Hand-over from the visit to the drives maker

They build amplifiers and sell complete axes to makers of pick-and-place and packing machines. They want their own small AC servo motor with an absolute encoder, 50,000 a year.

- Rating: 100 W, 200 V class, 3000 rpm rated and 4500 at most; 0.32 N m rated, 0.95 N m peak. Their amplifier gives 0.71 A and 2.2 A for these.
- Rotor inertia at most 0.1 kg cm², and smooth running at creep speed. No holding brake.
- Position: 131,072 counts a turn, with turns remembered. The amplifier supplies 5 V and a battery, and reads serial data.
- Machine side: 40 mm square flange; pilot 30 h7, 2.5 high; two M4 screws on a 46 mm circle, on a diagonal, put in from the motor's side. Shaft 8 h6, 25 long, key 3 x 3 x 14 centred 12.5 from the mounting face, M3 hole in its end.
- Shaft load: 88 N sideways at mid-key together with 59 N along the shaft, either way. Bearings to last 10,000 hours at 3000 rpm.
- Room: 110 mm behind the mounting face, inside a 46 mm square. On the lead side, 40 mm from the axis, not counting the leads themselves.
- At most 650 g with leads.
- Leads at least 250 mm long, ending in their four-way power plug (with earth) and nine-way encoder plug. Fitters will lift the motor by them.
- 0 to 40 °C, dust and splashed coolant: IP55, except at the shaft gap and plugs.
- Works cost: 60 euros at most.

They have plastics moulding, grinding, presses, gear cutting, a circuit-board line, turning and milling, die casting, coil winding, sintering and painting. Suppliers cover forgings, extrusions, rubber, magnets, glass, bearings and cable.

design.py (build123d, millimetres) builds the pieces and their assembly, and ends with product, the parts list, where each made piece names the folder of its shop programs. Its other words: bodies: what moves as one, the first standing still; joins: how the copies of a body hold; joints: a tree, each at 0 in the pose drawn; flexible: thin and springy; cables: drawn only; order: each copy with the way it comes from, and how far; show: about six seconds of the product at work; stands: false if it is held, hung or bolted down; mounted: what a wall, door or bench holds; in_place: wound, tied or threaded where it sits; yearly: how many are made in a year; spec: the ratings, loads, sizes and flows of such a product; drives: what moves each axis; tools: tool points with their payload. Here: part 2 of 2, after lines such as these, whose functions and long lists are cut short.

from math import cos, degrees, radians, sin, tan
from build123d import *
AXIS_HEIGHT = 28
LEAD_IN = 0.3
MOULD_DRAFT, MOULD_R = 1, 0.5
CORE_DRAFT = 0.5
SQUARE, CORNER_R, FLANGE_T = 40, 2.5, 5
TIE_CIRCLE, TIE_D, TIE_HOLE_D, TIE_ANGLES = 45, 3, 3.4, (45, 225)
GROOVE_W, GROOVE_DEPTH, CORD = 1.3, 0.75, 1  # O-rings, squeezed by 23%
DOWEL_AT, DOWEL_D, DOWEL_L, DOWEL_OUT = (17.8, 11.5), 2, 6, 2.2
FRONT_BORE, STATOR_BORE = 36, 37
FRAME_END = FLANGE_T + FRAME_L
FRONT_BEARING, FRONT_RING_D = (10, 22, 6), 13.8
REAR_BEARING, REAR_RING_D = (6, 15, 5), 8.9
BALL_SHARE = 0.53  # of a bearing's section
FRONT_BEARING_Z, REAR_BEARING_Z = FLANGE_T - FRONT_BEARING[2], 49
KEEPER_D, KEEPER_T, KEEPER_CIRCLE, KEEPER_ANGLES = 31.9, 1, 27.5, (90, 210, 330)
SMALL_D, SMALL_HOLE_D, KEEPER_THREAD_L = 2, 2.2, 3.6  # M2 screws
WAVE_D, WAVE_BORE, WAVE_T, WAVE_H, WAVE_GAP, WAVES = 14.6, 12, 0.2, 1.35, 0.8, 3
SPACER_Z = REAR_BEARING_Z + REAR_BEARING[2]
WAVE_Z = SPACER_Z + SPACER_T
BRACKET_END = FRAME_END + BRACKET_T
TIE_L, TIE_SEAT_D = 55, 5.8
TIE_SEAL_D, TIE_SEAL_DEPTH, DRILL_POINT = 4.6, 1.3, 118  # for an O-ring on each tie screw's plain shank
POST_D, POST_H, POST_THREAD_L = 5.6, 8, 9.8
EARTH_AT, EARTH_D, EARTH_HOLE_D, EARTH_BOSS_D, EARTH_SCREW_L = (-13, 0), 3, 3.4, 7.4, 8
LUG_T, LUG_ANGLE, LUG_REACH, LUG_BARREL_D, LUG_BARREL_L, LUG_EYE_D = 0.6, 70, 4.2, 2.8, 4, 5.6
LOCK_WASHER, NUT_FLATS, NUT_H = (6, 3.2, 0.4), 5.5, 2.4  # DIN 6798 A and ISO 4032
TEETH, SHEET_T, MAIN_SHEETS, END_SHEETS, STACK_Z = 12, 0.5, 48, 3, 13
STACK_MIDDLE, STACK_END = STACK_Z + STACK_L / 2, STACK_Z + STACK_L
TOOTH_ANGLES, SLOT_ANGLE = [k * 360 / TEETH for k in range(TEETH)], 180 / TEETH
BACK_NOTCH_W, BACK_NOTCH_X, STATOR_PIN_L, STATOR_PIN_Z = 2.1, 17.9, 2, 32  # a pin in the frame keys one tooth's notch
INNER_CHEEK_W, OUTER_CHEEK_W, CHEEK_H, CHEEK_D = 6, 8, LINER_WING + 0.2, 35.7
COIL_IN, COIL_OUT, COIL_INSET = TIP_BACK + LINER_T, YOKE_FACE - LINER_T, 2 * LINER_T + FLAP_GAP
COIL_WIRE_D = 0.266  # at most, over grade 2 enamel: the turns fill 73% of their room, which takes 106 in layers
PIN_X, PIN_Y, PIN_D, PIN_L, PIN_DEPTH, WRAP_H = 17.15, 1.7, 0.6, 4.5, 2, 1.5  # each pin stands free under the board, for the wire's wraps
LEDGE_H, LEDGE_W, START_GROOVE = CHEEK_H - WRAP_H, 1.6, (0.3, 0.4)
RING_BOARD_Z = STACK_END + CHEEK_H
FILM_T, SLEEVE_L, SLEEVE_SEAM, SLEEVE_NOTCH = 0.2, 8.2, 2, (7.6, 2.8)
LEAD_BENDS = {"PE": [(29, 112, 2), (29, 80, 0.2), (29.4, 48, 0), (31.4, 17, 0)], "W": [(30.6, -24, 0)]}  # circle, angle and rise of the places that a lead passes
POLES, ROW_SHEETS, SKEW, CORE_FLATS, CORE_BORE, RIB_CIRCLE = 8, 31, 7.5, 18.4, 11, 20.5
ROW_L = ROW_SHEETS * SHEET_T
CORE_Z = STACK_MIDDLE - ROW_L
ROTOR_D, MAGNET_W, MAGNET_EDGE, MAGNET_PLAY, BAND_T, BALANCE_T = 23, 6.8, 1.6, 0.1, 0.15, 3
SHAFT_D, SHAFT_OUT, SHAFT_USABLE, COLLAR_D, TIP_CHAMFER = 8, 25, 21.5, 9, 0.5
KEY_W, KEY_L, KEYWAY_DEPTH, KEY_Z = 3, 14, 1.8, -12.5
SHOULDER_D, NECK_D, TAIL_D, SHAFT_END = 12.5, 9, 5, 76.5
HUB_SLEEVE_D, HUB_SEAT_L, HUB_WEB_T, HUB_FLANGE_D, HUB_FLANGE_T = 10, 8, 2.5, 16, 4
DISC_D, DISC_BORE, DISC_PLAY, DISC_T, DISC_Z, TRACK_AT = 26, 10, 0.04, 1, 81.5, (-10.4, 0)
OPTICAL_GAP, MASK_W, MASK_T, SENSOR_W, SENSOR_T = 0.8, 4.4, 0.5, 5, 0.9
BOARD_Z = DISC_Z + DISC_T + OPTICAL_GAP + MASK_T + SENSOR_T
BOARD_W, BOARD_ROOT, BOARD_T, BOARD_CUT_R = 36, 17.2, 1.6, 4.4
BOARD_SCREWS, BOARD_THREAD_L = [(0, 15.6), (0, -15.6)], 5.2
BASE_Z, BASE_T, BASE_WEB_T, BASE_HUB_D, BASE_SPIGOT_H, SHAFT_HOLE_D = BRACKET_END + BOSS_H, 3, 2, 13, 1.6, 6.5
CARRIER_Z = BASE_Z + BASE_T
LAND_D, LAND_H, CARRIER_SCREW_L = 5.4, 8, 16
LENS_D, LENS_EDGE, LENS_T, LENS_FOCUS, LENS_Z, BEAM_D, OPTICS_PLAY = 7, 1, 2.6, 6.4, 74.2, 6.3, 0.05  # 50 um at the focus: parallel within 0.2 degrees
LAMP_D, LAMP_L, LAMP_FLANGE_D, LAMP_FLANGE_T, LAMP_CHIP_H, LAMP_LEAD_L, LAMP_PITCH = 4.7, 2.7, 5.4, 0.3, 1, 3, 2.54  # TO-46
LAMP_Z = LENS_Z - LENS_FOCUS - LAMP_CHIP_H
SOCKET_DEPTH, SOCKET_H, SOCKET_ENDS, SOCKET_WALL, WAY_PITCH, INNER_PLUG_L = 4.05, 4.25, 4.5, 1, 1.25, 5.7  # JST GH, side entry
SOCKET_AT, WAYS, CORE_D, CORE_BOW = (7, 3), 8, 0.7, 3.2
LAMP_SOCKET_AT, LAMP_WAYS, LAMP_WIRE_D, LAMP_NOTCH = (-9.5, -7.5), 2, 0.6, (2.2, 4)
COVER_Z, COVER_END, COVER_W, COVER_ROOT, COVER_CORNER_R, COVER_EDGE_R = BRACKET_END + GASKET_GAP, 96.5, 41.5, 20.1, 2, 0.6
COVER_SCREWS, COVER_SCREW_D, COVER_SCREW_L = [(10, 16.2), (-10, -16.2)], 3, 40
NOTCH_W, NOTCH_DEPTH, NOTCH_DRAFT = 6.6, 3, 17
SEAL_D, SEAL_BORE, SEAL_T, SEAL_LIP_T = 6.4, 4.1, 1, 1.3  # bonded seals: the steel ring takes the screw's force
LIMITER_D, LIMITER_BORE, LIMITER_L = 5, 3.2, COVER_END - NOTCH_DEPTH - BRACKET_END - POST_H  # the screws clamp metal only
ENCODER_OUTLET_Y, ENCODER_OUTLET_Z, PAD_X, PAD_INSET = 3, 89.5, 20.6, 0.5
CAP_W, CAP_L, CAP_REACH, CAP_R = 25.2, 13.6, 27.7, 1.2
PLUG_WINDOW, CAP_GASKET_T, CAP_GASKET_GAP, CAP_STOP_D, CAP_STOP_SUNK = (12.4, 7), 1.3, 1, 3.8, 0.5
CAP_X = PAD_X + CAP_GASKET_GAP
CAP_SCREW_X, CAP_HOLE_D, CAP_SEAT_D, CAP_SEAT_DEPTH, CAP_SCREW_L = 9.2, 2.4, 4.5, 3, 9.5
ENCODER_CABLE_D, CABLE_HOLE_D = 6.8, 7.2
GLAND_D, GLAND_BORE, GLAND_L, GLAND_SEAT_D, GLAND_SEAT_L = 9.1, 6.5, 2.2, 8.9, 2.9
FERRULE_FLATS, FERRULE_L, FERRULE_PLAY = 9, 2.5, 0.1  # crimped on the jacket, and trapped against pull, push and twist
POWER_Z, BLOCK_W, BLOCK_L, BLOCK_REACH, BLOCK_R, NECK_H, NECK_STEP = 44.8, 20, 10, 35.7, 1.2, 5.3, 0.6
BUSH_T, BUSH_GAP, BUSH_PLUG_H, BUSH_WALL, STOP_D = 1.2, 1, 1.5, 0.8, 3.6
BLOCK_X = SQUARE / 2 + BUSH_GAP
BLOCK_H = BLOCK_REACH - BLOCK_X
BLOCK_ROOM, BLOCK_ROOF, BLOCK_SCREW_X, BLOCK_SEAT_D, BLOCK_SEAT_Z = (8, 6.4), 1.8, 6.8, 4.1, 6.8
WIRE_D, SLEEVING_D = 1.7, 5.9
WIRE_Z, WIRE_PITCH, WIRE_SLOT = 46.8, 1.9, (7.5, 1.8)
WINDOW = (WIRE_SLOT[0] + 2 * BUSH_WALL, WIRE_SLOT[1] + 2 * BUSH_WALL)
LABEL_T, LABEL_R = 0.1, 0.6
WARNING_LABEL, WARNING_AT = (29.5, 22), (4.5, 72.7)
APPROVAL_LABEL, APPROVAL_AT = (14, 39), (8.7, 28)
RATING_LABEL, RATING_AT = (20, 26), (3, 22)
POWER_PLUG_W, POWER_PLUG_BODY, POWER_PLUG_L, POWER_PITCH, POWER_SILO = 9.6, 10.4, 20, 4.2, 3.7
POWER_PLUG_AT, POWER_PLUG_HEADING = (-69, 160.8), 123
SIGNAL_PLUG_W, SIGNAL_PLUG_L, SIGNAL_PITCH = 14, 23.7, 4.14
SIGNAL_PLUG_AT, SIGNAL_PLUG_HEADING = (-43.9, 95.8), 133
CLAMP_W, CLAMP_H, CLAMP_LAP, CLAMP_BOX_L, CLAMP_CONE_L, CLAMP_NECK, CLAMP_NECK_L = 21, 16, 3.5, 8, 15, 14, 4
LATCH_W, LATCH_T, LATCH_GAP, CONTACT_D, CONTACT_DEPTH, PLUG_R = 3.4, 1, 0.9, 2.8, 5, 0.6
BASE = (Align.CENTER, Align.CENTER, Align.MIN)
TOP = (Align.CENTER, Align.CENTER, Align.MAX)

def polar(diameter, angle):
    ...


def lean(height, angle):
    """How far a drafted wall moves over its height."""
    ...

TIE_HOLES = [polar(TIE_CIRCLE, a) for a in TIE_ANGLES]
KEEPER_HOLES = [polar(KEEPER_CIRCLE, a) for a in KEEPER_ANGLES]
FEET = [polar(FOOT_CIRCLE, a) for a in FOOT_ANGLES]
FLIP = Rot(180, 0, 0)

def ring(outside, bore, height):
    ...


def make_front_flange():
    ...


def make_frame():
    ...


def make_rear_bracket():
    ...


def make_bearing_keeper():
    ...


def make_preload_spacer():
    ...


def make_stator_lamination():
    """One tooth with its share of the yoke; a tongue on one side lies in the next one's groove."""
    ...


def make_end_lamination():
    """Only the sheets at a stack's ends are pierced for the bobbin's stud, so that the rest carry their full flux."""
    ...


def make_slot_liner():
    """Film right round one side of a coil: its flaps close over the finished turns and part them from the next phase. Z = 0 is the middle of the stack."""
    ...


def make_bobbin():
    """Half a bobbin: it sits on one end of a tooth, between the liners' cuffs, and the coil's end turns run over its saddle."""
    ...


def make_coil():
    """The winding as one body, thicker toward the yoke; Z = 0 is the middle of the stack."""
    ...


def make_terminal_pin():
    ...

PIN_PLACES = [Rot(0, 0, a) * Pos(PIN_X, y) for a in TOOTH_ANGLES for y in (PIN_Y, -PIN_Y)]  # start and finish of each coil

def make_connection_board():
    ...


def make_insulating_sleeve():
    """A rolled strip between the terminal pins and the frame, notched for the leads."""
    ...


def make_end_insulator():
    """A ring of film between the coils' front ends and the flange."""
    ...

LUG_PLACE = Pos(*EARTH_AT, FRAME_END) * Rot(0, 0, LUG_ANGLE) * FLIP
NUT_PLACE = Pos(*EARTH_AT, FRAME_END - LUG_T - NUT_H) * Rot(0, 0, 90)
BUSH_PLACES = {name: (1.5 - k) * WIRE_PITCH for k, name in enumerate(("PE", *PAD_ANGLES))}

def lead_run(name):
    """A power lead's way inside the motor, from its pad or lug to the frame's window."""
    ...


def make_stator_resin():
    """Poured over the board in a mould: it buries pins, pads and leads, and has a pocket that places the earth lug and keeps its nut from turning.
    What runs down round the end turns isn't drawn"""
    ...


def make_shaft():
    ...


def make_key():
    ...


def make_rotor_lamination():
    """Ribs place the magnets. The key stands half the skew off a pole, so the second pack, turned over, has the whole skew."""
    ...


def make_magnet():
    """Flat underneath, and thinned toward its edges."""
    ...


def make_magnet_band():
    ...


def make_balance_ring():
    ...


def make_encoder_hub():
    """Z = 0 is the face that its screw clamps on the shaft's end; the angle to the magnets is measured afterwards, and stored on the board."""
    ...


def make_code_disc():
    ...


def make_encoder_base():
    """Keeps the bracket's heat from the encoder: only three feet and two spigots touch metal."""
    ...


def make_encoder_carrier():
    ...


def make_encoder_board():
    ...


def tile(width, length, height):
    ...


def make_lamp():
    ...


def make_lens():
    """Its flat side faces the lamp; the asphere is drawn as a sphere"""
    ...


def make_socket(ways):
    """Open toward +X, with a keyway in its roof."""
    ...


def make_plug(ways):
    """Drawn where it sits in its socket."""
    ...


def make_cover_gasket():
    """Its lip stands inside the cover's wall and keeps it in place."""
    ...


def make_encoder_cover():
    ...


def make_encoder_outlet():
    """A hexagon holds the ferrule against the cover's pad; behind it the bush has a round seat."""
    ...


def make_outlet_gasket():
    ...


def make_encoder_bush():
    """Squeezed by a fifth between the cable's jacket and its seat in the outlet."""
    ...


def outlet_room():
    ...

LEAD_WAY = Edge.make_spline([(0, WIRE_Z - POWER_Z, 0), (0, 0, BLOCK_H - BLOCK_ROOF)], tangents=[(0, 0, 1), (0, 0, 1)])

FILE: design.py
def make_potting():
    """Poured round the four leads: it seals them and takes a pull."""
    with BuildPart() as resin:
        add(outlet_room())
        with BuildSketch(mode=Mode.PRIVATE) as leads:
            with Locations(LEAD_WAY @ 0):
                with GridLocations(WIRE_PITCH, 0, 4, 1):
                    Circle(WIRE_D / 2)
        sweep(leads.faces(), LEAD_WAY, mode=Mode.SUBTRACT)
        split(bisect_by=Plane.XY.offset(BUSH_T - BUSH_GAP))
    return resin.part


def make_power_outlet():
    with BuildPart() as block:
        with BuildSketch(Plane.XY.offset(NECK_H)):
            RectangleRounded(BLOCK_W, BLOCK_L, BLOCK_R)
        extrude(amount=BLOCK_H - NECK_H, taper=MOULD_DRAFT)
        fillet(block.faces().sort_by(Axis.Z)[-1].edges(), COVER_EDGE_R)
        with BuildSketch(Plane.XY.offset(NECK_H)):
            RectangleRounded(BLOCK_W - 2 * NECK_STEP, BLOCK_L - 2 * NECK_STEP, BLOCK_R)
        extrude(amount=-NECK_H, taper=MOULD_DRAFT)
        with GridLocations(2 * BLOCK_SCREW_X, 0, 2, 1):  # stops that bear on the frame and set the bush's squeeze
            Cylinder(STOP_D / 2, BUSH_GAP, align=TOP)
        add(outlet_room(), mode=Mode.SUBTRACT)
        with BuildSketch(Plane.XY.offset(BLOCK_H)):
            SlotOverall(WIRE_SLOT[0], WIRE_SLOT[1] + 2 * LEAD_IN)
        extrude(amount=-BLOCK_ROOF - MOULD_R, mode=Mode.SUBTRACT)
        with BuildSketch(Plane.XY.offset(BLOCK_H)):
            with GridLocations(2 * BLOCK_SCREW_X, 0, 2, 1):
                Circle(BLOCK_SEAT_D / 2 + lean(BLOCK_H - BLOCK_SEAT_Z, CORE_DRAFT))
        extrude(amount=BLOCK_SEAT_Z - BLOCK_H, taper=CORE_DRAFT, mode=Mode.SUBTRACT)
        with GridLocations(2 * BLOCK_SCREW_X, 0, 2, 1):
            Hole(SMALL_HOLE_D / 2)
    return block.part


def make_power_bush():
    """A gasket for the outlet, with a plug that lines the frame's window."""
    with BuildPart() as bush:
        with BuildSketch():
            RectangleRounded(BLOCK_W - 2 * NECK_STEP, BLOCK_L - 2 * NECK_STEP, BLOCK_R)
        extrude(amount=BUSH_T)
        with BuildSketch():
            with Locations((0, WIRE_Z - POWER_Z)):
                SlotOverall(*WINDOW)
        extrude(amount=-BUSH_PLUG_H)
        with BuildSketch():
            with Locations((0, WIRE_Z - POWER_Z)):
                SlotOverall(*WIRE_SLOT)
            with GridLocations(2 * BLOCK_SCREW_X, 0, 2, 1):
                Circle(STOP_D / 2)
        extrude(amount=BUSH_T + BUSH_PLUG_H, both=True, mode=Mode.SUBTRACT)
    return bush.part


def label(width, length):
    with BuildPart() as film:
        with BuildSketch():
            RectangleRounded(width, length, LABEL_R)
        extrude(amount=LABEL_T)
    return film.part


def make_warning_label():
    return label(*WARNING_LABEL)


def make_approval_label():
    return label(*APPROVAL_LABEL)


def make_rating_label():
    return label(*RATING_LABEL)


def make_wave_washer():
    """Drawn at its free height: 36 N/mm, so that it presses with 20 N in its gap."""
    swing = (WAVE_H - WAVE_T) / 2
    rims = [Edge.make_spline([Vector(*polar(d, a), swing * (1 + cos(radians(WAVES * a)))) for a in range(0, 360, 10)], periodic=True) for d in (WAVE_BORE, WAVE_D)]
    with BuildPart() as washer:
        extrude(Face.make_surface_from_curves(*rims), WAVE_T, dir=(0, 0, 1))
    return washer.part


def make_earth_lug():
    with BuildPart() as lug:
        with BuildSketch():
            Circle(LUG_EYE_D / 2)
            Rectangle(LUG_REACH + LUG_BARREL_L / 2, LUG_BARREL_D / 2, align=(Align.MIN, Align.CENTER))
            Circle(EARTH_D / 2 + 0.1, mode=Mode.SUBTRACT)
        extrude(amount=LUG_T)
        with BuildSketch(Plane.YZ.offset(LUG_REACH)):
            with Locations((0, LUG_BARREL_D / 2)):
                Circle(LUG_BARREL_D / 2)
                Circle(WIRE_D / 2, mode=Mode.SUBTRACT)
        extrude(amount=LUG_BARREL_L)
    return lug.part


def latch(width, length):
    """A rocking catch on the +X side of a plug."""
    with BuildPart() as catch:
        with Locations((width / 2, 0, 0.6 * length)):
            Box(LATCH_GAP, LATCH_W, 2 * LATCH_T, align=(Align.MIN, Align.CENTER, Align.MAX))
            with Locations((LATCH_GAP, 0, 0)):
                Box(LATCH_T, LATCH_W, 0.6 * length, align=(Align.MIN, Align.CENTER, Align.CENTER))
    return catch.part


def make_power_plug():
    """Z = 0 is the face where the wires enter."""
    with BuildPart() as plug:
        with BuildSketch():
            RectangleRounded(POWER_PLUG_W, POWER_PLUG_W, PLUG_R)
        extrude(amount=POWER_PLUG_BODY)
        with BuildSketch(Plane.XY.offset(POWER_PLUG_BODY)):
            with GridLocations(POWER_PITCH, POWER_PITCH, 2, 2):
                RectangleRounded(POWER_SILO, POWER_SILO, PLUG_R)
                Circle(CONTACT_D / 3, mode=Mode.SUBTRACT)
        extrude(amount=POWER_PLUG_L - POWER_PLUG_BODY)
        with GridLocations(POWER_PITCH, POWER_PITCH, 2, 2):
            Box(CONTACT_D, CONTACT_D, CONTACT_DEPTH, align=BASE, mode=Mode.SUBTRACT)
        add(latch(POWER_PLUG_W, POWER_PLUG_L * 3 / 4))
    return plug.part


def make_encoder_plug():
    """Z = 0 is the face where the wires enter."""
    with BuildPart() as plug:
        with BuildSketch():
            RectangleRounded(SIGNAL_PLUG_W, SIGNAL_PLUG_W, PLUG_R)
        extrude(amount=SIGNAL_PLUG_L)
        with Locations((0, 0, 0), (0, 0, SIGNAL_PLUG_L)):
            with GridLocations(SIGNAL_PITCH, SIGNAL_PITCH, 3, 3):
                Box(CONTACT_D, CONTACT_D, 2 * CONTACT_DEPTH, mode=Mode.SUBTRACT)
        add(latch(SIGNAL_PLUG_W, SIGNAL_PLUG_L), rotation=(0, 0, 180))
    return plug.part


def make_plug_clamp():
    """The shell that holds the encoder plug and grips its cable; Z = 0 is the plug's rear face."""
    shoulder = CLAMP_LAP - CLAMP_BOX_L
    with BuildPart() as clamp:
        with BuildSketch(Plane.XY.offset(CLAMP_LAP)):
            RectangleRounded(CLAMP_W, CLAMP_H, 3)
        extrude(amount=-CLAMP_BOX_L)
        with BuildSketch(Plane.XY.offset(shoulder)):
            RectangleRounded(CLAMP_W, CLAMP_H, 3)
        with BuildSketch(Plane.XY.offset(shoulder - CLAMP_CONE_L)):
            RectangleRounded(CLAMP_NECK, CLAMP_NECK, 4)
        loft()
        with BuildSketch(Plane.XY.offset(shoulder - CLAMP_CONE_L)):
            RectangleRounded(CLAMP_NECK, CLAMP_NECK, 4)
        extrude(amount=-CLAMP_NECK_L)
        with BuildSketch():
            RectangleRounded(SIGNAL_PLUG_W, SIGNAL_PLUG_W, PLUG_R)
        extrude(amount=CLAMP_LAP, mode=Mode.SUBTRACT)
        Box(3 * SIGNAL_PITCH, 3 * SIGNAL_PITCH, -shoulder, align=TOP, mode=Mode.SUBTRACT)
        Hole(ENCODER_CABLE_D / 2)
    return clamp.part


def make_inner_ring(bearing, shoulder):
    """With its raceway."""
    bore, outside, width = bearing
    with BuildPart() as inner:
        Cylinder(shoulder / 2, width, align=BASE)
        Hole(bore / 2)
        chamfer(inner.edges().filter_by(GeomType.CIRCLE).group_by(SortBy.RADIUS)[0], LEAD_IN)
        with Locations((0, 0, width / 2)):
            Torus((bore + outside) / 4, BALL_SHARE * (outside - bore) / 4 + 0.02, mode=Mode.SUBTRACT)
    return inner.part


def make_outer_ring(bearing, shoulder):
    """With its shields and its row of balls."""
    bore, outside, width = bearing
    with BuildPart() as outer:
        Cylinder(outside / 2, width, align=BASE)
        Hole(shoulder / 2 + 0.2)
        chamfer(outer.edges().filter_by(GeomType.CIRCLE).group_by(SortBy.RADIUS)[-1], LEAD_IN)
        with Locations((0, 0, width / 2)):
            Torus((bore + outside) / 4, BALL_SHARE * (outside - bore) / 4)
    return outer.part


def make_o_ring(bore):
    with BuildPart() as o_ring:
        Torus((bore + CORD) / 2, CORD / 2)
    return o_ring.part


def hexagon(flats, bore, height):
    """A nut or a ferrule."""
    with BuildPart() as part:
        with BuildSketch():
            RegularPolygon(flats / 2, 6, major_radius=False)
            Circle(bore / 2, mode=Mode.SUBTRACT)
        extrude(amount=height)
    return part.part


def make_dowel(length=DOWEL_L):
    with BuildPart() as dowel:
        Cylinder(DOWEL_D / 2, length, align=BASE)
        chamfer(dowel.edges().filter_by(GeomType.CIRCLE), DOWEL_D / 10)
    return dowel.part


def make_socket_screw(d, length, head_d, key):
    """ISO 4762."""
    with BuildPart() as screw:
        Cylinder(head_d / 2, d, align=BASE)
        Cylinder(d / 2, length, align=TOP)
        chamfer([screw.edges().sort_by(Axis.Z)[k] for k in (0, -1)], d / 10)
        with BuildSketch(Plane.XY.offset(d)):
            RegularPolygon(key / 2, 6, major_radius=False)
        extrude(amount=-0.55 * d, mode=Mode.SUBTRACT)
    return screw.part


def make_pan_screw(d, length, head_d, head_h, point=0.12):
    """ISO 7045 or JIS B 1111, or with a long point a screw for plastics."""
    with BuildPart() as screw:
        Cylinder(head_d / 2, head_h, align=BASE)
        fillet(screw.edges().sort_by(Axis.Z)[-1], 0.55 * head_h)
        Cylinder(d / 2, length, align=TOP)
        chamfer(screw.edges().sort_by(Axis.Z)[0], point * d)
        with BuildSketch(Plane.XY.offset(head_h)):
            Rectangle(d, d / 4)
            Rectangle(d / 4, d)
        extrude(amount=-0.55 * head_h, mode=Mode.SUBTRACT)
    return screw.part


# Where things lie
MOTOR = Plane((0, 0, AXIS_HEIGHT), x_dir=(-1, 0, 0), z_dir=(0, 1, 0)).location


def at(z, xy=(0, 0), turn=0):
    return MOTOR * Pos(*xy, z) * Rot(0, 0, turn)


def on_side(x, y, z):
    """On the cable side, with Z pointing away from the motor and Y along it."""
    return MOTOR * Plane((x, y, z), x_dir=(0, 1, 0), z_dir=(1, 0, 0)).location


def on_top(x, y, z):
    return MOTOR * Plane((x, y, z), x_dir=(-1, 0, 0), z_dir=(0, 1, 0)).location


def on_floor(xy, height, heading):
    return Plane((*xy, height), x_dir=(*polar(2, heading - 90), 0), z_dir=(*polar(2, heading), 0)).location


POWER_PLUG = on_floor(POWER_PLUG_AT, POWER_PLUG_W / 2, POWER_PLUG_HEADING) * Rot(0, 0, -90)
SIGNAL_PLUG = on_floor(SIGNAL_PLUG_AT, CLAMP_H / 2, SIGNAL_PLUG_HEADING)
CABLE_SOCKET, LAMP_SOCKET = at(BOARD_Z + BOARD_T, SOCKET_AT), at(BOARD_Z + BOARD_T, LAMP_SOCKET_AT, 180)
PACKS = [at(CORE_Z), at(CORE_Z + 2 * ROW_L) * FLIP]
MAGNET_PLACES = [pack * Rot(0, 0, SKEW / 2 + k * 360 / POLES) for pack in PACKS for k in range(POLES)]
SHEET_LEVELS = [STACK_Z + k * SHEET_T for k in range(MAIN_SHEETS + 2 * END_SHEETS)]


def on_outlet(x, y=0):
    return on_side(x, ENCODER_OUTLET_Y + y, ENCODER_OUTLET_Z)


if __name__ == "__main__":
    stator_lamination, end_lamination, rotor_lamination = make_stator_lamination(), make_end_lamination(), make_rotor_lamination()
    magnet, balance_ring, limiter = make_magnet(), make_balance_ring(), ring(LIMITER_D, LIMITER_BORE, LIMITER_L)
    slot_liner, bobbin, coil, terminal_pin, dowel = make_slot_liner(), make_bobbin(), make_coil(), make_terminal_pin(), make_dowel()
    tie_screw, outlet_screw, hub_screw = make_socket_screw(3, TIE_L, 5.5, 2.5), make_socket_screw(2, 10, 3.8, 1.5), make_socket_screw(2.5, 8, 4.5, 2)
    keeper_screw, earth_screw = make_pan_screw(2, 4, 4, 1.6), make_pan_screw(EARTH_D, EARTH_SCREW_L, 5.6, 2.4)
    carrier_screw, board_screw = make_socket_screw(2, CARRIER_SCREW_L, 3.8, 1.5), make_socket_screw(2, 6, 3.8, 1.5)
    cover_screw, cap_screw = make_pan_screw(COVER_SCREW_D, COVER_SCREW_L, 5.5, 2), make_pan_screw(2.2, CAP_SCREW_L, 4.2, 1.8, 0.4)
    seal_ring, seal_lip, tie_seal = ring(SEAL_D, SEAL_BORE, SEAL_T), ring(SEAL_BORE, COVER_SCREW_D, SEAL_LIP_T), make_o_ring(TIE_D)
    cover_top = COVER_W / 2 - lean(WARNING_AT[1] - COVER_Z, MOULD_DRAFT)

    assembly = Compound(children=[
        at(0) * make_front_flange(),  # Front flange-1
        at(FLANGE_T) * make_frame(),  # Frame-1
        at(FRAME_END) * make_rear_bracket(),  # Rear bracket-1
        *[at(z, DOWEL_AT) * dowel for z in (FLANGE_T - DOWEL_OUT, FRAME_END + DOWEL_OUT - DOWEL_L)],  # Dowel
        at(FLANGE_T + GROOVE_W / 2) * make_o_ring(FRONT_BORE - 2 * GROOVE_DEPTH),  # Front O-ring-1
        at(FRAME_END - GROOVE_W / 2) * make_o_ring(STATOR_BORE - 2 * GROOVE_DEPTH),  # Rear O-ring-1
        *[at(FRAME_END + TIE_SEAL_DEPTH / 2, xy) * tie_seal for xy in TIE_HOLES],  # Tie O-ring
        *[at(BRACKET_END, xy) * tie_screw for xy in TIE_HOLES],  # Tie screw
        on_side(SQUARE / 2 - STATOR_PIN_L, 0, STATOR_PIN_Z) * make_dowel(STATOR_PIN_L),  # Stator pin-1
        *[at(z, turn=a) * stator_lamination for a in TOOTH_ANGLES for z in SHEET_LEVELS[END_SHEETS:-END_SHEETS]],  # Stator lamination
        *[at(z, turn=a) * end_lamination for a in TOOTH_ANGLES for z in SHEET_LEVELS[:END_SHEETS] + SHEET_LEVELS[-END_SHEETS:]],  # End lamination
        *[at(STACK_MIDDLE, turn=a) * side * slot_liner for a in TOOTH_ANGLES for side in (Pos(), FLIP)],  # Slot liner
        *[at(z, turn=a) * side * bobbin for a in TOOTH_ANGLES for z, side in ((STACK_Z, FLIP), (STACK_END, Pos()))],  # Bobbin
        *[at(STACK_MIDDLE, turn=a) * coil for a in TOOTH_ANGLES],  # Coil
        *[at(STACK_END + LEDGE_H - PIN_DEPTH) * place * terminal_pin for place in PIN_PLACES],  # Terminal pin
        at(RING_BOARD_Z) * make_connection_board(),  # Connection board-1
        at(STACK_END) * make_insulating_sleeve(),  # Insulating sleeve-1
        at(STACK_Z - CHEEK_H - FILM_T) * make_end_insulator(),  # End insulator-1
        at(0) * make_stator_resin(),  # Stator resin-1
        at(0) * make_shaft(),  # Shaft-1
        MOTOR * Plane((KEYWAY_DEPTH - SHAFT_D / 2, 0, KEY_Z), x_dir=(0, 0, 1), z_dir=(-1, 0, 0)).location * make_key(),  # Key-1
        *[pack * Pos(0, 0, k * SHEET_T) * rotor_lamination for pack in PACKS for k in range(ROW_SHEETS)],  # Rotor lamination
        *[place * magnet for place in MAGNET_PLACES],  # Magnet
        at(CORE_Z) * make_magnet_band(),  # Magnet band-1
        *[at(z) * balance_ring for z in (CORE_Z - BALANCE_T, CORE_Z + 2 * ROW_L)],  # Balance ring
        at(FRONT_BEARING_Z) * make_inner_ring(FRONT_BEARING, FRONT_RING_D),  # Front bearing inner-1
        at(FRONT_BEARING_Z) * make_outer_ring(FRONT_BEARING, FRONT_RING_D),  # Front bearing outer-1
        at(REAR_BEARING_Z) * make_inner_ring(REAR_BEARING, REAR_RING_D),  # Rear bearing inner-1
        at(REAR_BEARING_Z) * make_outer_ring(REAR_BEARING, REAR_RING_D),  # Rear bearing outer-1
        at(FLANGE_T) * make_bearing_keeper(),  # Bearing keeper-1
        *[at(FLANGE_T + KEEPER_T, xy) * keeper_screw for xy in KEEPER_HOLES],  # Keeper screw
        at(SPACER_Z) * make_preload_spacer(),  # Preload spacer-1
        at(WAVE_Z - (WAVE_H - WAVE_GAP) / 2) * make_wave_washer(),  # Wave washer-1
        MOTOR * LUG_PLACE * make_earth_lug(),  # Earth lug-1
        MOTOR * NUT_PLACE * hexagon(NUT_FLATS, EARTH_D, NUT_H),  # Earth nut-1
        at(BRACKET_END, EARTH_AT) * ring(*LOCK_WASHER),  # Lock washer-1
        at(BRACKET_END + LOCK_WASHER[2], EARTH_AT) * earth_screw,  # Earth screw-1
        on_side(SQUARE / 2, 0, POWER_Z) * make_power_bush(),  # Power bush-1
        on_side(BLOCK_X, 0, POWER_Z) * make_power_outlet(),  # Power outlet-1
        on_side(BLOCK_X, 0, POWER_Z) * make_potting(),  # Potting-1
        *[on_side(BLOCK_X + BLOCK_SEAT_Z, y, POWER_Z) * outlet_screw for y in (-BLOCK_SCREW_X, BLOCK_SCREW_X)],  # Outlet screw
        at(BASE_Z) * make_encoder_base(),  # Encoder base-1
        at(CARRIER_Z) * make_encoder_carrier(),  # Encoder carrier-1
        *[at(CARRIER_Z + LAND_H, xy) * carrier_screw for xy in FEET],  # Carrier screw
        at(LAMP_Z, TRACK_AT) * make_lamp(),  # Lamp-1
        at(LENS_Z, TRACK_AT) * make_lens(),  # Lens-1
        at(SHAFT_END) * make_encoder_hub(),  # Encoder hub-1
        at(SHAFT_END + HUB_WEB_T) * hub_screw,  # Hub screw-1
        at(DISC_Z) * make_code_disc(),  # Code disc-1
        at(BOARD_Z - SENSOR_T - MASK_T, TRACK_AT) * tile(MASK_W, MASK_W, MASK_T),  # Mask-1
        at(BOARD_Z - SENSOR_T, TRACK_AT) * tile(SENSOR_W, SENSOR_W, SENSOR_T),  # Photo sensor-1
        at(BOARD_Z) * make_encoder_board(),  # Encoder board-1
        *[at(BOARD_Z + BOARD_T, xy) * board_screw for xy in BOARD_SCREWS],  # Encoder screw
        CABLE_SOCKET * make_socket(WAYS),  # Board socket-1
        CABLE_SOCKET * make_plug(WAYS),  # Board plug-1
        LAMP_SOCKET * make_socket(LAMP_WAYS),  # Lamp socket-1
        LAMP_SOCKET * make_plug(LAMP_WAYS),  # Lamp plug-1
        at(BRACKET_END) * make_cover_gasket(),  # Cover gasket-1
        at(COVER_Z) * make_encoder_cover(),  # Encoder cover-1
        *[at(BRACKET_END + POST_H, xy) * limiter for xy in COVER_SCREWS],  # Limiter
        *[at(COVER_END - NOTCH_DEPTH, xy) * seal_ring for xy in COVER_SCREWS],  # Seal ring
        *[at(COVER_END - NOTCH_DEPTH - (SEAL_LIP_T - SEAL_T) / 2, xy) * seal_lip for xy in COVER_SCREWS],  # Seal lip
        *[at(COVER_END - NOTCH_DEPTH + SEAL_T, xy) * cover_screw for xy in COVER_SCREWS],  # Cover screw
        on_outlet(PAD_X - (CAP_GASKET_T - CAP_GASKET_GAP) / 2) * make_outlet_gasket(),  # Outlet gasket-1
        on_outlet(PAD_X) * hexagon(FERRULE_FLATS, ENCODER_CABLE_D, FERRULE_L),  # Cable ferrule-1
        on_outlet(PAD_X + FERRULE_L + FERRULE_PLAY + GLAND_SEAT_L - GLAND_L) * make_encoder_bush(),  # Encoder bush-1
        on_outlet(CAP_X) * make_encoder_outlet(),  # Encoder outlet-1
        *[on_outlet(CAP_REACH - CAP_SEAT_DEPTH, y) * cap_screw for y in (-CAP_SCREW_X, CAP_SCREW_X)],  # Cap screw
        on_top(WARNING_AT[0], cover_top, WARNING_AT[1]) * Rot(-MOULD_DRAFT, 0, 0) * make_warning_label(),  # Warning label-1
        on_top(APPROVAL_AT[0], SQUARE / 2, APPROVAL_AT[1]) * make_approval_label(),  # Approval label-1
        on_side(SQUARE / 2, *RATING_AT) * make_rating_label(),  # Rating label-1
        POWER_PLUG * make_power_plug(),  # Power plug-1
        SIGNAL_PLUG * make_encoder_plug(),  # Encoder plug-1
        SIGNAL_PLUG * make_plug_clamp(),  # Plug clamp-1
    ])


def point(place, *xyz):
    return list((place * Pos(*xyz)).position)


def way(place, *xyz):
    return list((place * Pos(*xyz)).position - place.position)


def lay(d, finish, stations):
    """A cable through (point, direction) stations; a station without a direction runs midway between the ways from the last and to the next."""
    points = [Vector(s[0]) for s in stations]
    through = []
    for k, station in enumerate(stations):
        run = Vector(station[1]) if len(station) > 1 else (points[k + 1] - points[k]).normalized() + (points[k] - points[k - 1]).normalized()
        through.append(["stator", list(points[k]), list(run.normalized())])
    return {"d": d, "finish": finish, "through": through}


def inside(x, y, z, *heading):
    """A station in motor coordinates."""
    return (point(MOTOR, x, y, z), way(MOTOR, *heading)) if heading else (point(MOTOR, x, y, z),)


BUNDLE = Plane((-44.6, 40.6, 27), x_dir=(0, 0, 1), z_dir=(-1, -1, 0)).location
SLEEVING_START = Plane((-49.8, 33, 25), x_dir=(0, 0, 1), z_dir=(-0.3, -1, 0)).location
SLEEVING_END = on_floor((-60.8, 151.6), POWER_PLUG_W / 2, 126) * Rot(0, 0, -90)
SLEEVING_RUN = [(-51.8, 21.7, 22), (-52.3, 8, 15.5), (-49.5, -4.8, 9), (-41.8, -16.3, 5), (-32.4, -22.7, 3.3), (-20.5, -25, 3.3), (-9, -22.8, 3.3),
                (2, -15.8, 3.3), (7.8, -6.9, 3.3), (10.6, 2, 3.3), (11.5, 30, 3.3), (4, 65, 3.3), (-16, 99, 3.3), (-43, 125.8, 3.3)]
ENCODER_RUN = [(-37, 87, 31), (-46.4, 78.2, 29.5), (-52.5, 69, 27.5), (-59.5, 58.3, 25), (-64.6, 46, 22), (-66.8, 28.5, 18), (-66.9, 11, 15), (-64.7, -4.3, 13),
               (-57.6, -16.6, 11.5), (-46.6, -24.9, 10.8), (-34.6, -27.7, 10.4), (-23.1, -26.2, 10.2), (-13.8, -22, 9), (-5, -14.9, 5.5), (1.6, -5.3, 3.8),
               (4.7, 6, 3.6), (4, 27, 3.6), (-4, 50, 3.6), (-15, 65, 4.6)]

# Wire, colour, place in the sleeving (up, across) and way of the plug; the earth's green and yellow are one colour
# Mini-Fit Jr 5557, from the wires' side with the latch up: 1 (U) lower right, 2 (V) lower left, 3 (W) upper right, 4 (earth) upper left
LEADS = [("PE", "#a8b820 plastic", (1, 0), (1, -1)), ("U", "red plastic", (0, 1), (-1, 1)), ("V", "white plastic", (0, -1), (-1, -1)), ("W", "black plastic", (-1, 0), (1, 1))]
CORE_COLOURS = ("red", "black", "orange", "blue", "white", "brown", "purple", "grey")  # 5 V, 0 V, battery, MR, MRR, MD, MDR, shield


def along(place, x, y, z):
    """A station that runs along a place's Z."""
    return (point(place, x, y, z), way(place, 0, 0, 1))


def power_leads():
    spread = 0.75 * WIRE_D
    for name, colour, (up, across), (a, b) in LEADS:
        y, run, steps = BUSH_PLACES[name], lead_run(name), 2 + 2 * len(LEAD_BENDS.get(name, []))
        start = [inside(*run @ (k / steps), *run % (k / steps)) for k in range(steps + 1)]
        if name == "PE":
            start.insert(0, (point(MOTOR * LUG_PLACE, LUG_REACH, 0, LUG_BARREL_D / 2), start[0][1]))
        yield lay(WIRE_D, colour, [*start, *[along(on_side(BLOCK_X, y, POWER_Z), *LEAD_WAY @ t) for t in (0, 1)], inside(BLOCK_REACH, y, POWER_Z, 1, 0, 0),
                                   along(BUNDLE, 1.2 * up * spread + 0.3 * across, across * spread, 0), *[along(SLEEVING_START, up * spread, across * spread, z) for z in (0, 2)]])
        yield lay(WIRE_D, colour, [along(SLEEVING_END, a * WIRE_D / 2, b * WIRE_D / 2, -2), *[along(POWER_PLUG, a * POWER_PITCH / 2, b * POWER_PITCH / 2, z) for z in (0, CONTACT_DEPTH)]])


def coil_leads():
    """Each coil's start and finish cross their ledges and are wrapped on the pins, under the board; the wraps aren't drawn"""
    for angle in TOOTH_ANGLES:
        ledge = at(STACK_END + LEDGE_H + 2 * COIL_WIRE_D, turn=angle)
        for s in (1, -1):
            run = way(ledge, PIN_X - COIL_OUT, s * PIN_D, 0)
            yield lay(COIL_WIRE_D, "copper", [(point(ledge, x, s * y, 0), run) for x, y in ((COIL_OUT, PIN_Y - PIN_D), (PIN_X, PIN_Y))])


PLUG_END = SOCKET_WALL - SOCKET_DEPTH / 2 + INNER_PLUG_L

def in_plug(socket, ways, k, heading):
    """The station where the wire of way k meets a plug."""
    return (point(socket, PLUG_END, (k - (ways - 1) / 2) * WAY_PITCH, SOCKET_H / 2), way(socket, heading, 0, 0))


def encoder_cores():
    """One open bow under the cover's roof: it holds the ferrule off the window while the plug is pushed home."""
    for k, colour in enumerate(CORE_COLOURS):
        offset = k - (WAYS - 1) / 2
        bow = inside((SOCKET_AT[0] + PLUG_END + PAD_X) / 2, SOCKET_AT[1] + offset * (CORE_D + WAY_PITCH) / 2, BOARD_Z + BOARD_T + SOCKET_H / 2 + CORE_BOW, 1, 0, 0)
        yield lay(CORE_D, f"{colour} plastic", [in_plug(CABLE_SOCKET, WAYS, k, 1), bow, along(on_outlet(PAD_X), offset * CORE_D, 0, 0)])


def lamp_leads():
    """Out under the carrier, up beside it and through the board's notch to their plug."""
    x = LAMP_NOTCH[0] / 2 - BOARD_W / 2
    for k, colour in enumerate(("black plastic", "red plastic")):
        side = 0.5 - k
        yield lay(LAMP_WIRE_D, colour, [inside(TRACK_AT[0], side * LAMP_PITCH, LAMP_Z - LAMP_LEAD_L, 0, 0, -1), inside(EARTH_AT[0], side * LAMP_PITCH - 2, CARRIER_Z - 2 * LAMP_WIRE_D, -1, -1, 0),
                                        *[inside(x, LAMP_SOCKET_AT[1] + side * WAY_PITCH, z, 0, 0, 1) for z in (LAMP_Z, BOARD_Z + BOARD_T)], in_plug(LAMP_SOCKET, LAMP_WAYS, k, -1)])


def copies(name, count, first=1):
    return [f"{name}-{k}" for k in range(first, first + count)]


def chain(names, how):
    return [[b, a, how] for a, b in zip(names, names[1:])]


def put(names, source, travel=30):
    return {"put": [names] if isinstance(names, str) else names, "from": source, "travel": travel}


FRONT, REAR, SIDE, ABOVE = way(MOTOR, 0, 0, -1), way(MOTOR, 0, 0, 1), way(MOTOR, 1, 0, 0), way(MOTOR, 0, 1, 0)
ENDS = [copies("End lamination", END_SHEETS, 1 + k * END_SHEETS) for k in range(2 * TEETH)]
STACKS = [ENDS[2 * k] + copies("Stator lamination", MAIN_SHEETS, 1 + k * MAIN_SHEETS) + ENDS[2 * k + 1] for k in range(TEETH)]
ROWS, MAGNETS = [copies("Rotor lamination", ROW_SHEETS, 1 + k * ROW_SHEETS) for k in (0, 1)], copies("Magnet", 2 * POLES)


def tooth_steps(k):
    """One tooth is stacked, insulated and wound by itself, with the liners' flaps held open."""
    place, (front, rear) = at(0, turn=TOOTH_ANGLES[k]), copies("Bobbin", 2, 2 * k + 1)
    return {"group": f"tooth {k + 1}", "steps": [
        {"put": STACKS[k][:1]}, *[put(sheet, REAR, 5) for sheet in STACKS[k][1:]],
        put(front, FRONT, 8), put(rear, REAR, 8), put(copies("Terminal pin", 2, 2 * k + 1), REAR, 8),
        *[put(liner, way(place, 0, s, 0), 8) for liner, s in zip(copies("Slot liner", 2, 2 * k + 1), (1, -1))],
        {"put": [f"Coil-{k + 1}"], "in_place": "wound"}]}


def tooth_joins(k):
    front, rear = copies("Bobbin", 2, 2 * k + 1)
    return [*chain(STACKS[k], "glue"),  # self-bonding varnish on the strip
            *[[part, STACKS[k][end], "glue"] for part, end in ((front, 0), (rear, -1))],  # varnish, drawn in under vacuum, bonds bobbins, liners and coil
            *[[liner, f"Coil-{k + 1}", "glue"] for liner in copies("Slot liner", 2, 2 * k + 1)],
            [f"Coil-{k + 1}", rear, "glue"],
            *[[pin, host, how] for pin in copies("Terminal pin", 2, 2 * k + 1) for host, how in ((rear, "press"), ("Connection board-1", "solder"))]]


product = {
    "name": "AC servo motor, 100 W, with absolute encoder",
    "yearly": 50000,
    "pieces": {
        "Front flange": {"folder": "front_flange", "material": "aluminium A380", "finish": "aluminium"},
        "Frame": {"folder": "frame", "material": "aluminium 6063-T6", "finish": "#3f4a47 paint", "inside": "aluminium"},
        "Rear bracket": {"folder": "rear_bracket", "material": "aluminium A380", "finish": "#2b3533 paint"},
        "Bearing keeper": {"folder": "bearing_keeper", "material": "steel DC01", "finish": "zinc steel"},
        "Preload spacer": {"folder": "preload_spacer", "material": "PPS-GF40", "finish": "brown plastic"},
        "Stator lamination": {"folder": "stator_lamination", "material": "electrical steel M400-50A", "finish": "steel"},
        "End lamination": {"folder": "end_lamination", "material": "electrical steel M400-50A", "finish": "steel"},
        "Slot liner": {"folder": "slot_liner", "material": "PET", "finish": "white plastic"},
        "Bobbin": {"folder": "bobbin", "material": "PPS-GF40", "finish": "beige plastic"},
        "Connection board": {"folder": "connection_board", "material": "FR4", "finish": "green plastic"},
        "Insulating sleeve": {"folder": "insulating_sleeve", "material": "PET", "finish": "white plastic"},
        "End insulator": {"folder": "end_insulator", "material": "PET", "finish": "white plastic"},
        "Shaft": {"folder": "shaft", "material": "steel C45", "finish": "steel"},
        "Rotor lamination": {"folder": "rotor_lamination", "material": "electrical steel M400-50A", "finish": "steel"},
        "Balance ring": {"folder": "balance_ring", "material": "brass C360", "finish": "brass"},
        "Encoder hub": {"folder": "encoder_hub", "material": "brass C360", "finish": "brass"},
        "Encoder base": {"folder": "encoder_base", "material": "PPS-GF40", "finish": "brown plastic"},
        "Encoder carrier": {"folder": "encoder_carrier", "material": "zinc", "finish": "zinc"},
        "Encoder board": {"folder": "encoder_board", "material": "FR4", "finish": "green plastic"},
        "Encoder cover": {"folder": "encoder_cover", "material": "PBT-GF30 V0", "finish": "#2b3837 plastic"},
        "Cover gasket": {"folder": "cover_gasket", "material": "rubber NBR", "finish": "black rubber"},
        "Encoder outlet": {"folder": "encoder_outlet", "material": "PBT-GF30 V0", "finish": "#2b3837 plastic"},
        "Outlet gasket": {"folder": "outlet_gasket", "material": "rubber NBR", "finish": "black rubber"},
        "Encoder bush": {"folder": "encoder_bush", "material": "rubber NBR", "finish": "black rubber"},
        "Power outlet": {"folder": "power_outlet", "material": "PBT-GF30 V0", "finish": "#2b3837 plastic"},
        "Power bush": {"folder": "power_bush", "material": "rubber NBR", "finish": "black rubber"},
        "Warning label": {"folder": "warning_label", "material": "PET", "finish": "#e8693a plastic"},
        "Approval label": {"folder": "approval_label", "material": "PET", "finish": "#a9d0de plastic"},
        "Rating label": {"folder": "rating_label", "material": "PET", "finish": "#a9d0de plastic"},
        # The wire is bought and the maker winds it; a coil's turns are drawn as one body
        "Coil": {"bought": "enamelled copper winding wire 0.224 mm, grade 2, class F, 98 turns, varnished", "material": "copper", "finish": "copper", "grams": 2.75},
        "Terminal pin": {"bought": "tinned terminal pin 0.6 x 4.5, knurled", "material": "phosphor bronze", "finish": "tin", "grams": 0.01},
        "Stator resin": {"bought": "epoxy potting resin, class F", "material": "epoxy", "finish": "black plastic", "grams": 2.7},
        "Stator pin": {"bought": "dowel pin 2 m6 x 2", "material": "steel", "finish": "steel", "grams": 0.05},
        "Magnet": {"bought": "NdFeB N48SH segment magnet 6.8 x 2.3 x 15.5, nickel plated", "material": "neodymium", "finish": "nickel", "grams": 1.65},
        "Magnet band": {"bought": "glass-fibre banding tape 0.15 mm, epoxy bonded", "material": "glass fibre", "finish": "#c9c08a plastic", "grams": 0.7},
        "Key": {"bought": "parallel key DIN 6885 A 3 x 3 x 14", "material": "steel C45", "finish": "steel", "grams": 0.9},
        # Shielded and greased for life; balls, cage and shields are drawn as part of the outer ring
        "Front bearing inner": {"bought": "BEARING 6900"},
        "Front bearing outer": {"bought": "BEARING 6900"},
        "Rear bearing inner": {"bought": "BEARING 696"},
        "Rear bearing outer": {"bought": "BEARING 696"},
        "Wave washer": {"bought": "wave spring washer 12 x 14.6 x 0.2, 1.35 free, 20 N at 0.8", "material": "spring steel", "finish": "blackened steel", "grams": 0.09, "flexible": True},
        "Front O-ring": {"bought": "ORING 34.5x1"},
        "Rear O-ring": {"bought": "ORING 35.5x1"},
        "Tie O-ring": {"bought": "ORING 3x1"},
        "Dowel": {"bought": "ISO2338 2x6"},
        # Every machine screw but the earth's goes in with thread-locking compound, which also seals the outlet's two tapped holes
        "Tie screw": {"bought": "ISO4762 M3x55"},
        "Keeper screw": {"bought": "ISO7045 M2x4"},
        "Earth screw": {"bought": "ISO7045 M3x8"},
        "Earth nut": {"bought": "ISO4032 M3"},
        "Outlet screw": {"bought": "ISO4762 M2x10"},
        "Hub screw": {"bought": "ISO4762 M2.5x8"},
        "Carrier screw": {"bought": "ISO4762 M2x16", "material": "stainless steel 304", "finish": "stainless steel"},  # long and stainless, so that it passes little heat
        "Encoder screw": {"bought": "ISO4762 M2x6"},
        "Cover screw": {"bought": "pan head machine screw JIS B 1111 M3 x 40", "material": "steel", "finish": "zinc steel", "grams": 2.6,
                        "threads": [{"male": True, "d": COVER_SCREW_D, "pitch": 0.5, "from": [0, 0, 0], "to": [0, 0, -COVER_SCREW_L]}]},
        "Limiter": {"bought": "brass spacer sleeve 5 x 3.2 x 30", "material": "brass C360", "finish": "brass", "grams": 2.9},
        "Seal ring": {"bought": "bonded seal 3.1 x 6.4 x 1", "material": "steel", "finish": "zinc steel", "grams": 0.15},
        "Seal lip": {"bought": "bonded seal 3.1 x 6.4 x 1", "material": "rubber NBR", "finish": "black rubber", "grams": 0.01},
        "Cap screw": {"bought": "TAPPING 2.2x9.5"},
        "Earth lug": {"bought": "ring terminal M3 for 0.75 mm2", "material": "brass C260", "finish": "tin", "grams": 0.3},
        "Lock washer": {"bought": "serrated lock washer DIN 6798 A 3.2", "material": "spring steel", "finish": "zinc steel", "grams": 0.05},
        "Code disc": {"bought": "chrome-on-glass code disc 26 x 10 x 1, nonius 256/255/240, tracks true to the bore within 0.01", "material": "glass", "finish": "clear", "grams": 1.1},
        "Mask": {"bought": "chrome-on-glass reticle 4.4 x 4.4 x 0.5", "material": "glass", "finish": "chrome", "grams": 0.03},
        "Photo sensor": {"bought": "three-track photodiode array 3.3 V (2.7 to 3.6 V) 10 mA, 125 C, QFN32", "material": "epoxy", "finish": "black plastic", "grams": 0.07},
        "Lamp": {"bought": "point-source infrared LED 1.5 V 0.03 W, 850 nm, 50 um, TO-46 with flat window, for 125 C", "material": "steel", "finish": "nickel", "grams": 0.25},
        "Lens": {"bought": "aspheric collimating lens 7 mm, focal length 8", "material": "glass", "finish": "clear", "grams": 0.2},
        "Lamp socket": {"bought": "JST GH header SM02B-GHS-TB, 2 ways, 1 A", "material": "PA6", "finish": "beige plastic", "grams": 0.12},
        "Lamp plug": {"bought": "JST GH plug GHR-02V-S with crimp contacts, 1 A", "material": "PA6", "finish": "white plastic", "grams": 0.08},
        "Board socket": {"bought": "JST GH header SM08B-GHS-TB, 8 ways, 1 A", "material": "PA6", "finish": "beige plastic", "grams": 0.3},
        "Board plug": {"bought": "JST GH plug GHR-08V-S with crimp contacts, 1 A", "material": "PA6", "finish": "white plastic", "grams": 0.3},
        "Cable ferrule": {"bought": "crimp ferrule for a 6.8 cable, 2.5 long, crimped to a hexagon of 9", "material": "brass C260", "finish": "tin", "grams": 0.7},
        "Potting": {"bought": "epoxy potting resin", "material": "epoxy", "finish": "black plastic", "grams": 0.7},
        "Power plug": {"bought": "Mini-Fit Jr plug 5557-04R with crimp contacts, 600 V 9 A", "material": "PA6", "finish": "#dfe6dc plastic", "grams": 2.2},
        "Encoder plug": {"bought": "Mini Universal Mate-N-Lok plug 1-172169-9 with crimp contacts", "material": "PA6", "finish": "#2b3331 plastic", "grams": 4.5},
        "Plug clamp": {"bought": "cable clamp MTI-0002 for a 9-way plug", "material": "PA6", "finish": "#2b3331 plastic", "grams": 6},
    },
    "bodies": {
        "stator": ["Front flange-1"],
        "rotor": ["Shaft-1", "Key-1", *ROWS[0], *ROWS[1], *MAGNETS, "Magnet band-1", *copies("Balance ring", 2), "Front bearing inner-1", "Rear bearing inner-1",
                  "Encoder hub-1", "Hub screw-1", "Code disc-1"],
    },
    "joins": [
        *[join for k in range(TEETH) for join in tooth_joins(k)],
        # The closed ring is varnished as one, and the frame is shrunk on all twelve of its stacks; that fit is listed for one sheet
        [STACKS[0][END_SHEETS + MAIN_SHEETS // 2], "Frame-1", "press"],
        ["Insulating sleeve-1", "Frame-1", "glue"],
        ["End insulator-1", "Bobbin-1", "glue"],  # to all twelve front bobbins
        ["Potting-1", "Power outlet-1", "glue"],
        ["Connection board-1", "Stator resin-1", "glue"],
        *[[pin, "Frame-1", "press"] for pin in (*copies("Dowel", 2), "Stator pin-1")],
        # The front bearing also has retaining compound, as a push on the shaft leads away from its shoulder; listed as pressed only
        *[[part, "Shaft-1", "press"] for part in (*copies("Balance ring", 2), "Front bearing inner-1", "Rear bearing inner-1", "Key-1")],
        *[join for row in ROWS for join in chain(row, "glue")],  # self-bonding varnish makes two packs
        *[[row[ROW_SHEETS // 2], "Shaft-1", "glue"] for row in ROWS],  # retaining compound takes up the play of bore and key; listed for one sheet
        *[[magnet, ROWS[k // POLES][ROW_SHEETS // 2], "glue"] for k, magnet in enumerate(MAGNETS)],  # to every sheet under it
        ["Magnet band-1", "Magnet-1", "glue"],  # to all sixteen
        ["Code disc-1", "Encoder hub-1", "glue"],
        *[[part, "Encoder carrier-1", "glue"] for part in ("Lamp-1", "Lens-1")],
        ["Mask-1", "Photo sensor-1", "glue"],
        ["Photo sensor-1", "Encoder board-1", "solder"],
        *[[f"{name} socket-1", "Encoder board-1", "solder"] for name in ("Board", "Lamp")],
        *[[f"{name} plug-1", f"{name} socket-1", "press"] for name in ("Board", "Lamp")],  # the contacts grip, and a latch that isn't drawn locks it
        *[[limiter, "Encoder cover-1", "glue"] for limiter in copies("Limiter", 2)],
        ["Encoder plug-1", "Plug clamp-1", "clamp"],  # two half shells and their screws, drawn as one
        ["Warning label-1", "Encoder cover-1", "glue"],
        ["Approval label-1", "Frame-1", "glue"],
        ["Rating label-1", "Frame-1", "glue"],
    ],
    "joints": [{"name": "shaft", "type": "hinge", "on": "stator", "moves": "rotor", "at": point(MOTOR, 0, 0, 0), "axis": FRONT}],
    # All twelve coils act on all sixteen magnets; one of each is named
    "drives": [{"joint": "shaft", "by": ["Coil-1", "Magnet-1"], "rated": 0.32, "peak": 0.95, "speed": 4500 * 6, "brake": False}],
    "tools": [{"on": "Shaft-1", "at": point(MOTOR, 0, 0, -SHAFT_OUT), "payload_kg": 9}],
    # Supply, all from the amplifier in its cabinet:
    #   three phases, 200 V class, 0.71 A rated and 2.2 A peak: inverter > power plug 1 to 3 > leads U, V, W (0.75 mm2) > connection board > pins > coils, in star
    #   earth: power plug 4 > lead PE > lug, drawn onto the bare bracket by its own screw and nut
    #   5 V, 0.1 A, and the 3.6 V battery: encoder plug > shielded cable > board plug > change-over diodes > 3.3 V regulator > controller, memory, switch > 3.3 V sensor, and lamp plug > lamp
    #   position: sensor > amplifiers > controller > RS-422 driver > pair MD/MDR; requests come in on pair MR/MRR
    # There is no brake, fan, fuse or stop button: the amplifier guards against overload, and at a stop it cuts the inverter and shorts the phases.
    # Wires inside the sleeving and the encoder cable's jacket are drawn only at their ends
    "cables": [
        *power_leads(),
        *coil_leads(),
        lay(SLEEVING_D, "#1f2826 plastic", [along(SLEEVING_START, 0, 0, 0), *[(p,) for p in SLEEVING_RUN], along(SLEEVING_END, 0, 0, 0)]),
        lay(ENCODER_CABLE_D, "#2a302d rubber", [*[along(on_outlet(x), 0, 0, 0) for x in (PAD_X, CAP_REACH)], *[(p,) for p in ENCODER_RUN],
                                                *[along(SIGNAL_PLUG, 0, 0, z) for z in (CLAMP_LAP - CLAMP_BOX_L - CLAMP_CONE_L - CLAMP_NECK_L, 0)]]),
        *encoder_cores(),
        *lamp_leads(),
    ],
    # Cables have no steps: the power leads are soldered once their outlet is on, and outlet, bush and ferrule are on the encoder cable before its plug
    "order": [
        {"put": ["Frame-1"]},
        put("Stator pin-1", SIDE, 10), put("Dowel-1", FRONT, 10), put("Dowel-2", REAR, 10),
        *[tooth_steps(k) for k in range(TEETH)],
        # The teeth are closed on a mandrel, which carries them into the frame while that is at 150 C
        {"group": "wound stator", "steps": [{"put": ["@tooth 1"]}, *[put(f"@tooth {k + 1}", REAR, 45) for k in range(1, TEETH)], put("Connection board-1", REAR, 10),
                                            put("End insulator-1", FRONT, 10)]},
        put("@wound stator", REAR, 55),
        put("Insulating sleeve-1", REAR, 20),
        {"group": "power lead", "steps": [{"put": ["Power outlet-1"]}, {"put": ["Potting-1"], "in_place": "poured"}]},
        put("Power bush-1", SIDE, 10), put("@power lead", SIDE, 10), put(copies("Outlet screw", 2), SIDE, 25),
        # The potting mould forms the nut's pocket, and keeps the earth lead's end and its lug out of the resin
        {"put": ["Stator resin-1"], "in_place": "poured"},
        # The flange is finished first, and goes on the shaft at 90 C
        {"group": "flange", "steps": [{"put": ["Front flange-1"]}, put("Front O-ring-1", REAR, 10), put(["Front bearing inner-1", "Front bearing outer-1"], REAR, 15),
                                      put("Bearing keeper-1", REAR, 10), put(copies("Keeper screw", 3), REAR, 15)]},
        *[{"group": f"pack {k + 1}", "steps": [{"put": row[:1]}, *[put(sheet, way(PACKS[k], 0, 0, 1), 5) for sheet in row[1:]]]} for k, row in enumerate(ROWS)],
        {"group": "rotor", "steps": [
            {"put": ["Shaft-1"]}, put("Balance ring-1", REAR, 75), put("@pack 1", REAR, 70), put("@pack 2", REAR, 55), put("Balance ring-2", REAR, 40),
            *[put(magnet, way(place, 1, 0, 0), 10) for magnet, place in zip(MAGNETS, MAGNET_PLACES)],
            {"put": ["Magnet band-1"], "in_place": "wound"},
            put(["Rear bearing inner-1", "Rear bearing outer-1"], REAR, 30), put("@flange", FRONT, 40)]},
        put("@rotor", FRONT, 80),
        put("Earth nut-1", REAR, 15), put("Earth lug-1", REAR, 15),
        {"group": "bracket", "steps": [{"put": ["Rear bracket-1"]}, put("Rear O-ring-1", FRONT, 10), put("Wave washer-1", FRONT, 15), put("Preload spacer-1", FRONT, 15),
                                       put(copies("Tie O-ring", 2), FRONT, 10)]},
        put("@bracket", REAR, 30),
        put(copies("Tie screw", 2), REAR, 70), put("Lock washer-1", REAR, 25), put("Earth screw-1", REAR, 30),
        put("Encoder base-1", REAR, 25),
        {"group": "carrier", "steps": [{"put": ["Encoder carrier-1"]}, put("Lamp-1", FRONT, 15), put("Lens-1", REAR, 15)]},
        put("@carrier", REAR, 20), put(copies("Carrier screw", 3), REAR, 35),
        # The disc goes on last: with the shaft turning under a microscope, it is nudged through the carrier's opening until it runs true within 0.003, and is then bonded
        put("Encoder hub-1", REAR, 20), put("Hub screw-1", REAR, 20), put("Code disc-1", REAR, 10),
        # The mask is bonded on the sensor true to the board's two peg holes
        {"group": "board", "steps": [{"put": ["Encoder board-1"]}, put("Photo sensor-1", FRONT, 10), put(["Board socket-1", "Lamp socket-1"], REAR, 10), put("Mask-1", FRONT, 10)]},
        put("@board", REAR, 15), put(copies("Encoder screw", 2), REAR, 15), put("Lamp plug-1", way(MOTOR, -1, 0, 0), 15),
        put("Cover gasket-1", REAR, 40),
        {"group": "cover", "steps": [{"put": ["Encoder cover-1"]}, put(copies("Limiter", 2), REAR, 40)]},
        put("@cover", REAR, 40), *[put([f"Seal ring-{k}", f"Seal lip-{k}"], REAR, 10) for k in (1, 2)], put(copies("Cover screw", 2), REAR, 50),
        put("Outlet gasket-1", SIDE, 10), put("Board plug-1", SIDE, 20), put("Cable ferrule-1", SIDE, 10),
        {"group": "outlet", "steps": [{"put": ["Encoder outlet-1"]}, put("Encoder bush-1", way(MOTOR, -1, 0, 0), 10)]},
        put("@outlet", SIDE, 10), put(copies("Cap screw", 2), SIDE, 15),
        put("Key-1", way(MOTOR, -1, 0, 0), 25),
        put(["Warning label-1", "Approval label-1"], ABOVE, 10), put("Rating label-1", SIDE, 20),
        put("Power plug-1", way(POWER_PLUG, 0, 0, 1), 10),
        put("Plug clamp-1", way(SIGNAL_PLUG, 0, 0, 1), 40), put("Encoder plug-1", way(SIGNAL_PLUG, 0, 0, 1), 20),
    ],
    "show": [{"move": {"shaft": 90}, "seconds": 0.8}, {"move": {"shaft": 180}, "seconds": 0.8}, {"move": {"shaft": 1260}, "seconds": 2.4, "steady": True}, {"move": {"shaft": 0}, "seconds": 2}],
    "stands": False,
    "mounted": ["Front flange-1"],  # bolted to its machine in use
    "spec": {"grams": 570, "volts": 200, "watts": 100, "ip": 55, "mates": [["Front flange-1", "PCD 46"]],
             "loads": [{"on": "Shaft-1", "newtons": 88, "way": [0, 0, -1], "at": point(MOTOR, 0, 0, KEY_Z)}, {"on": "Shaft-1", "newtons": 59, "way": REAR, "at": point(MOTOR, 0, 0, -SHAFT_OUT)}]},
}
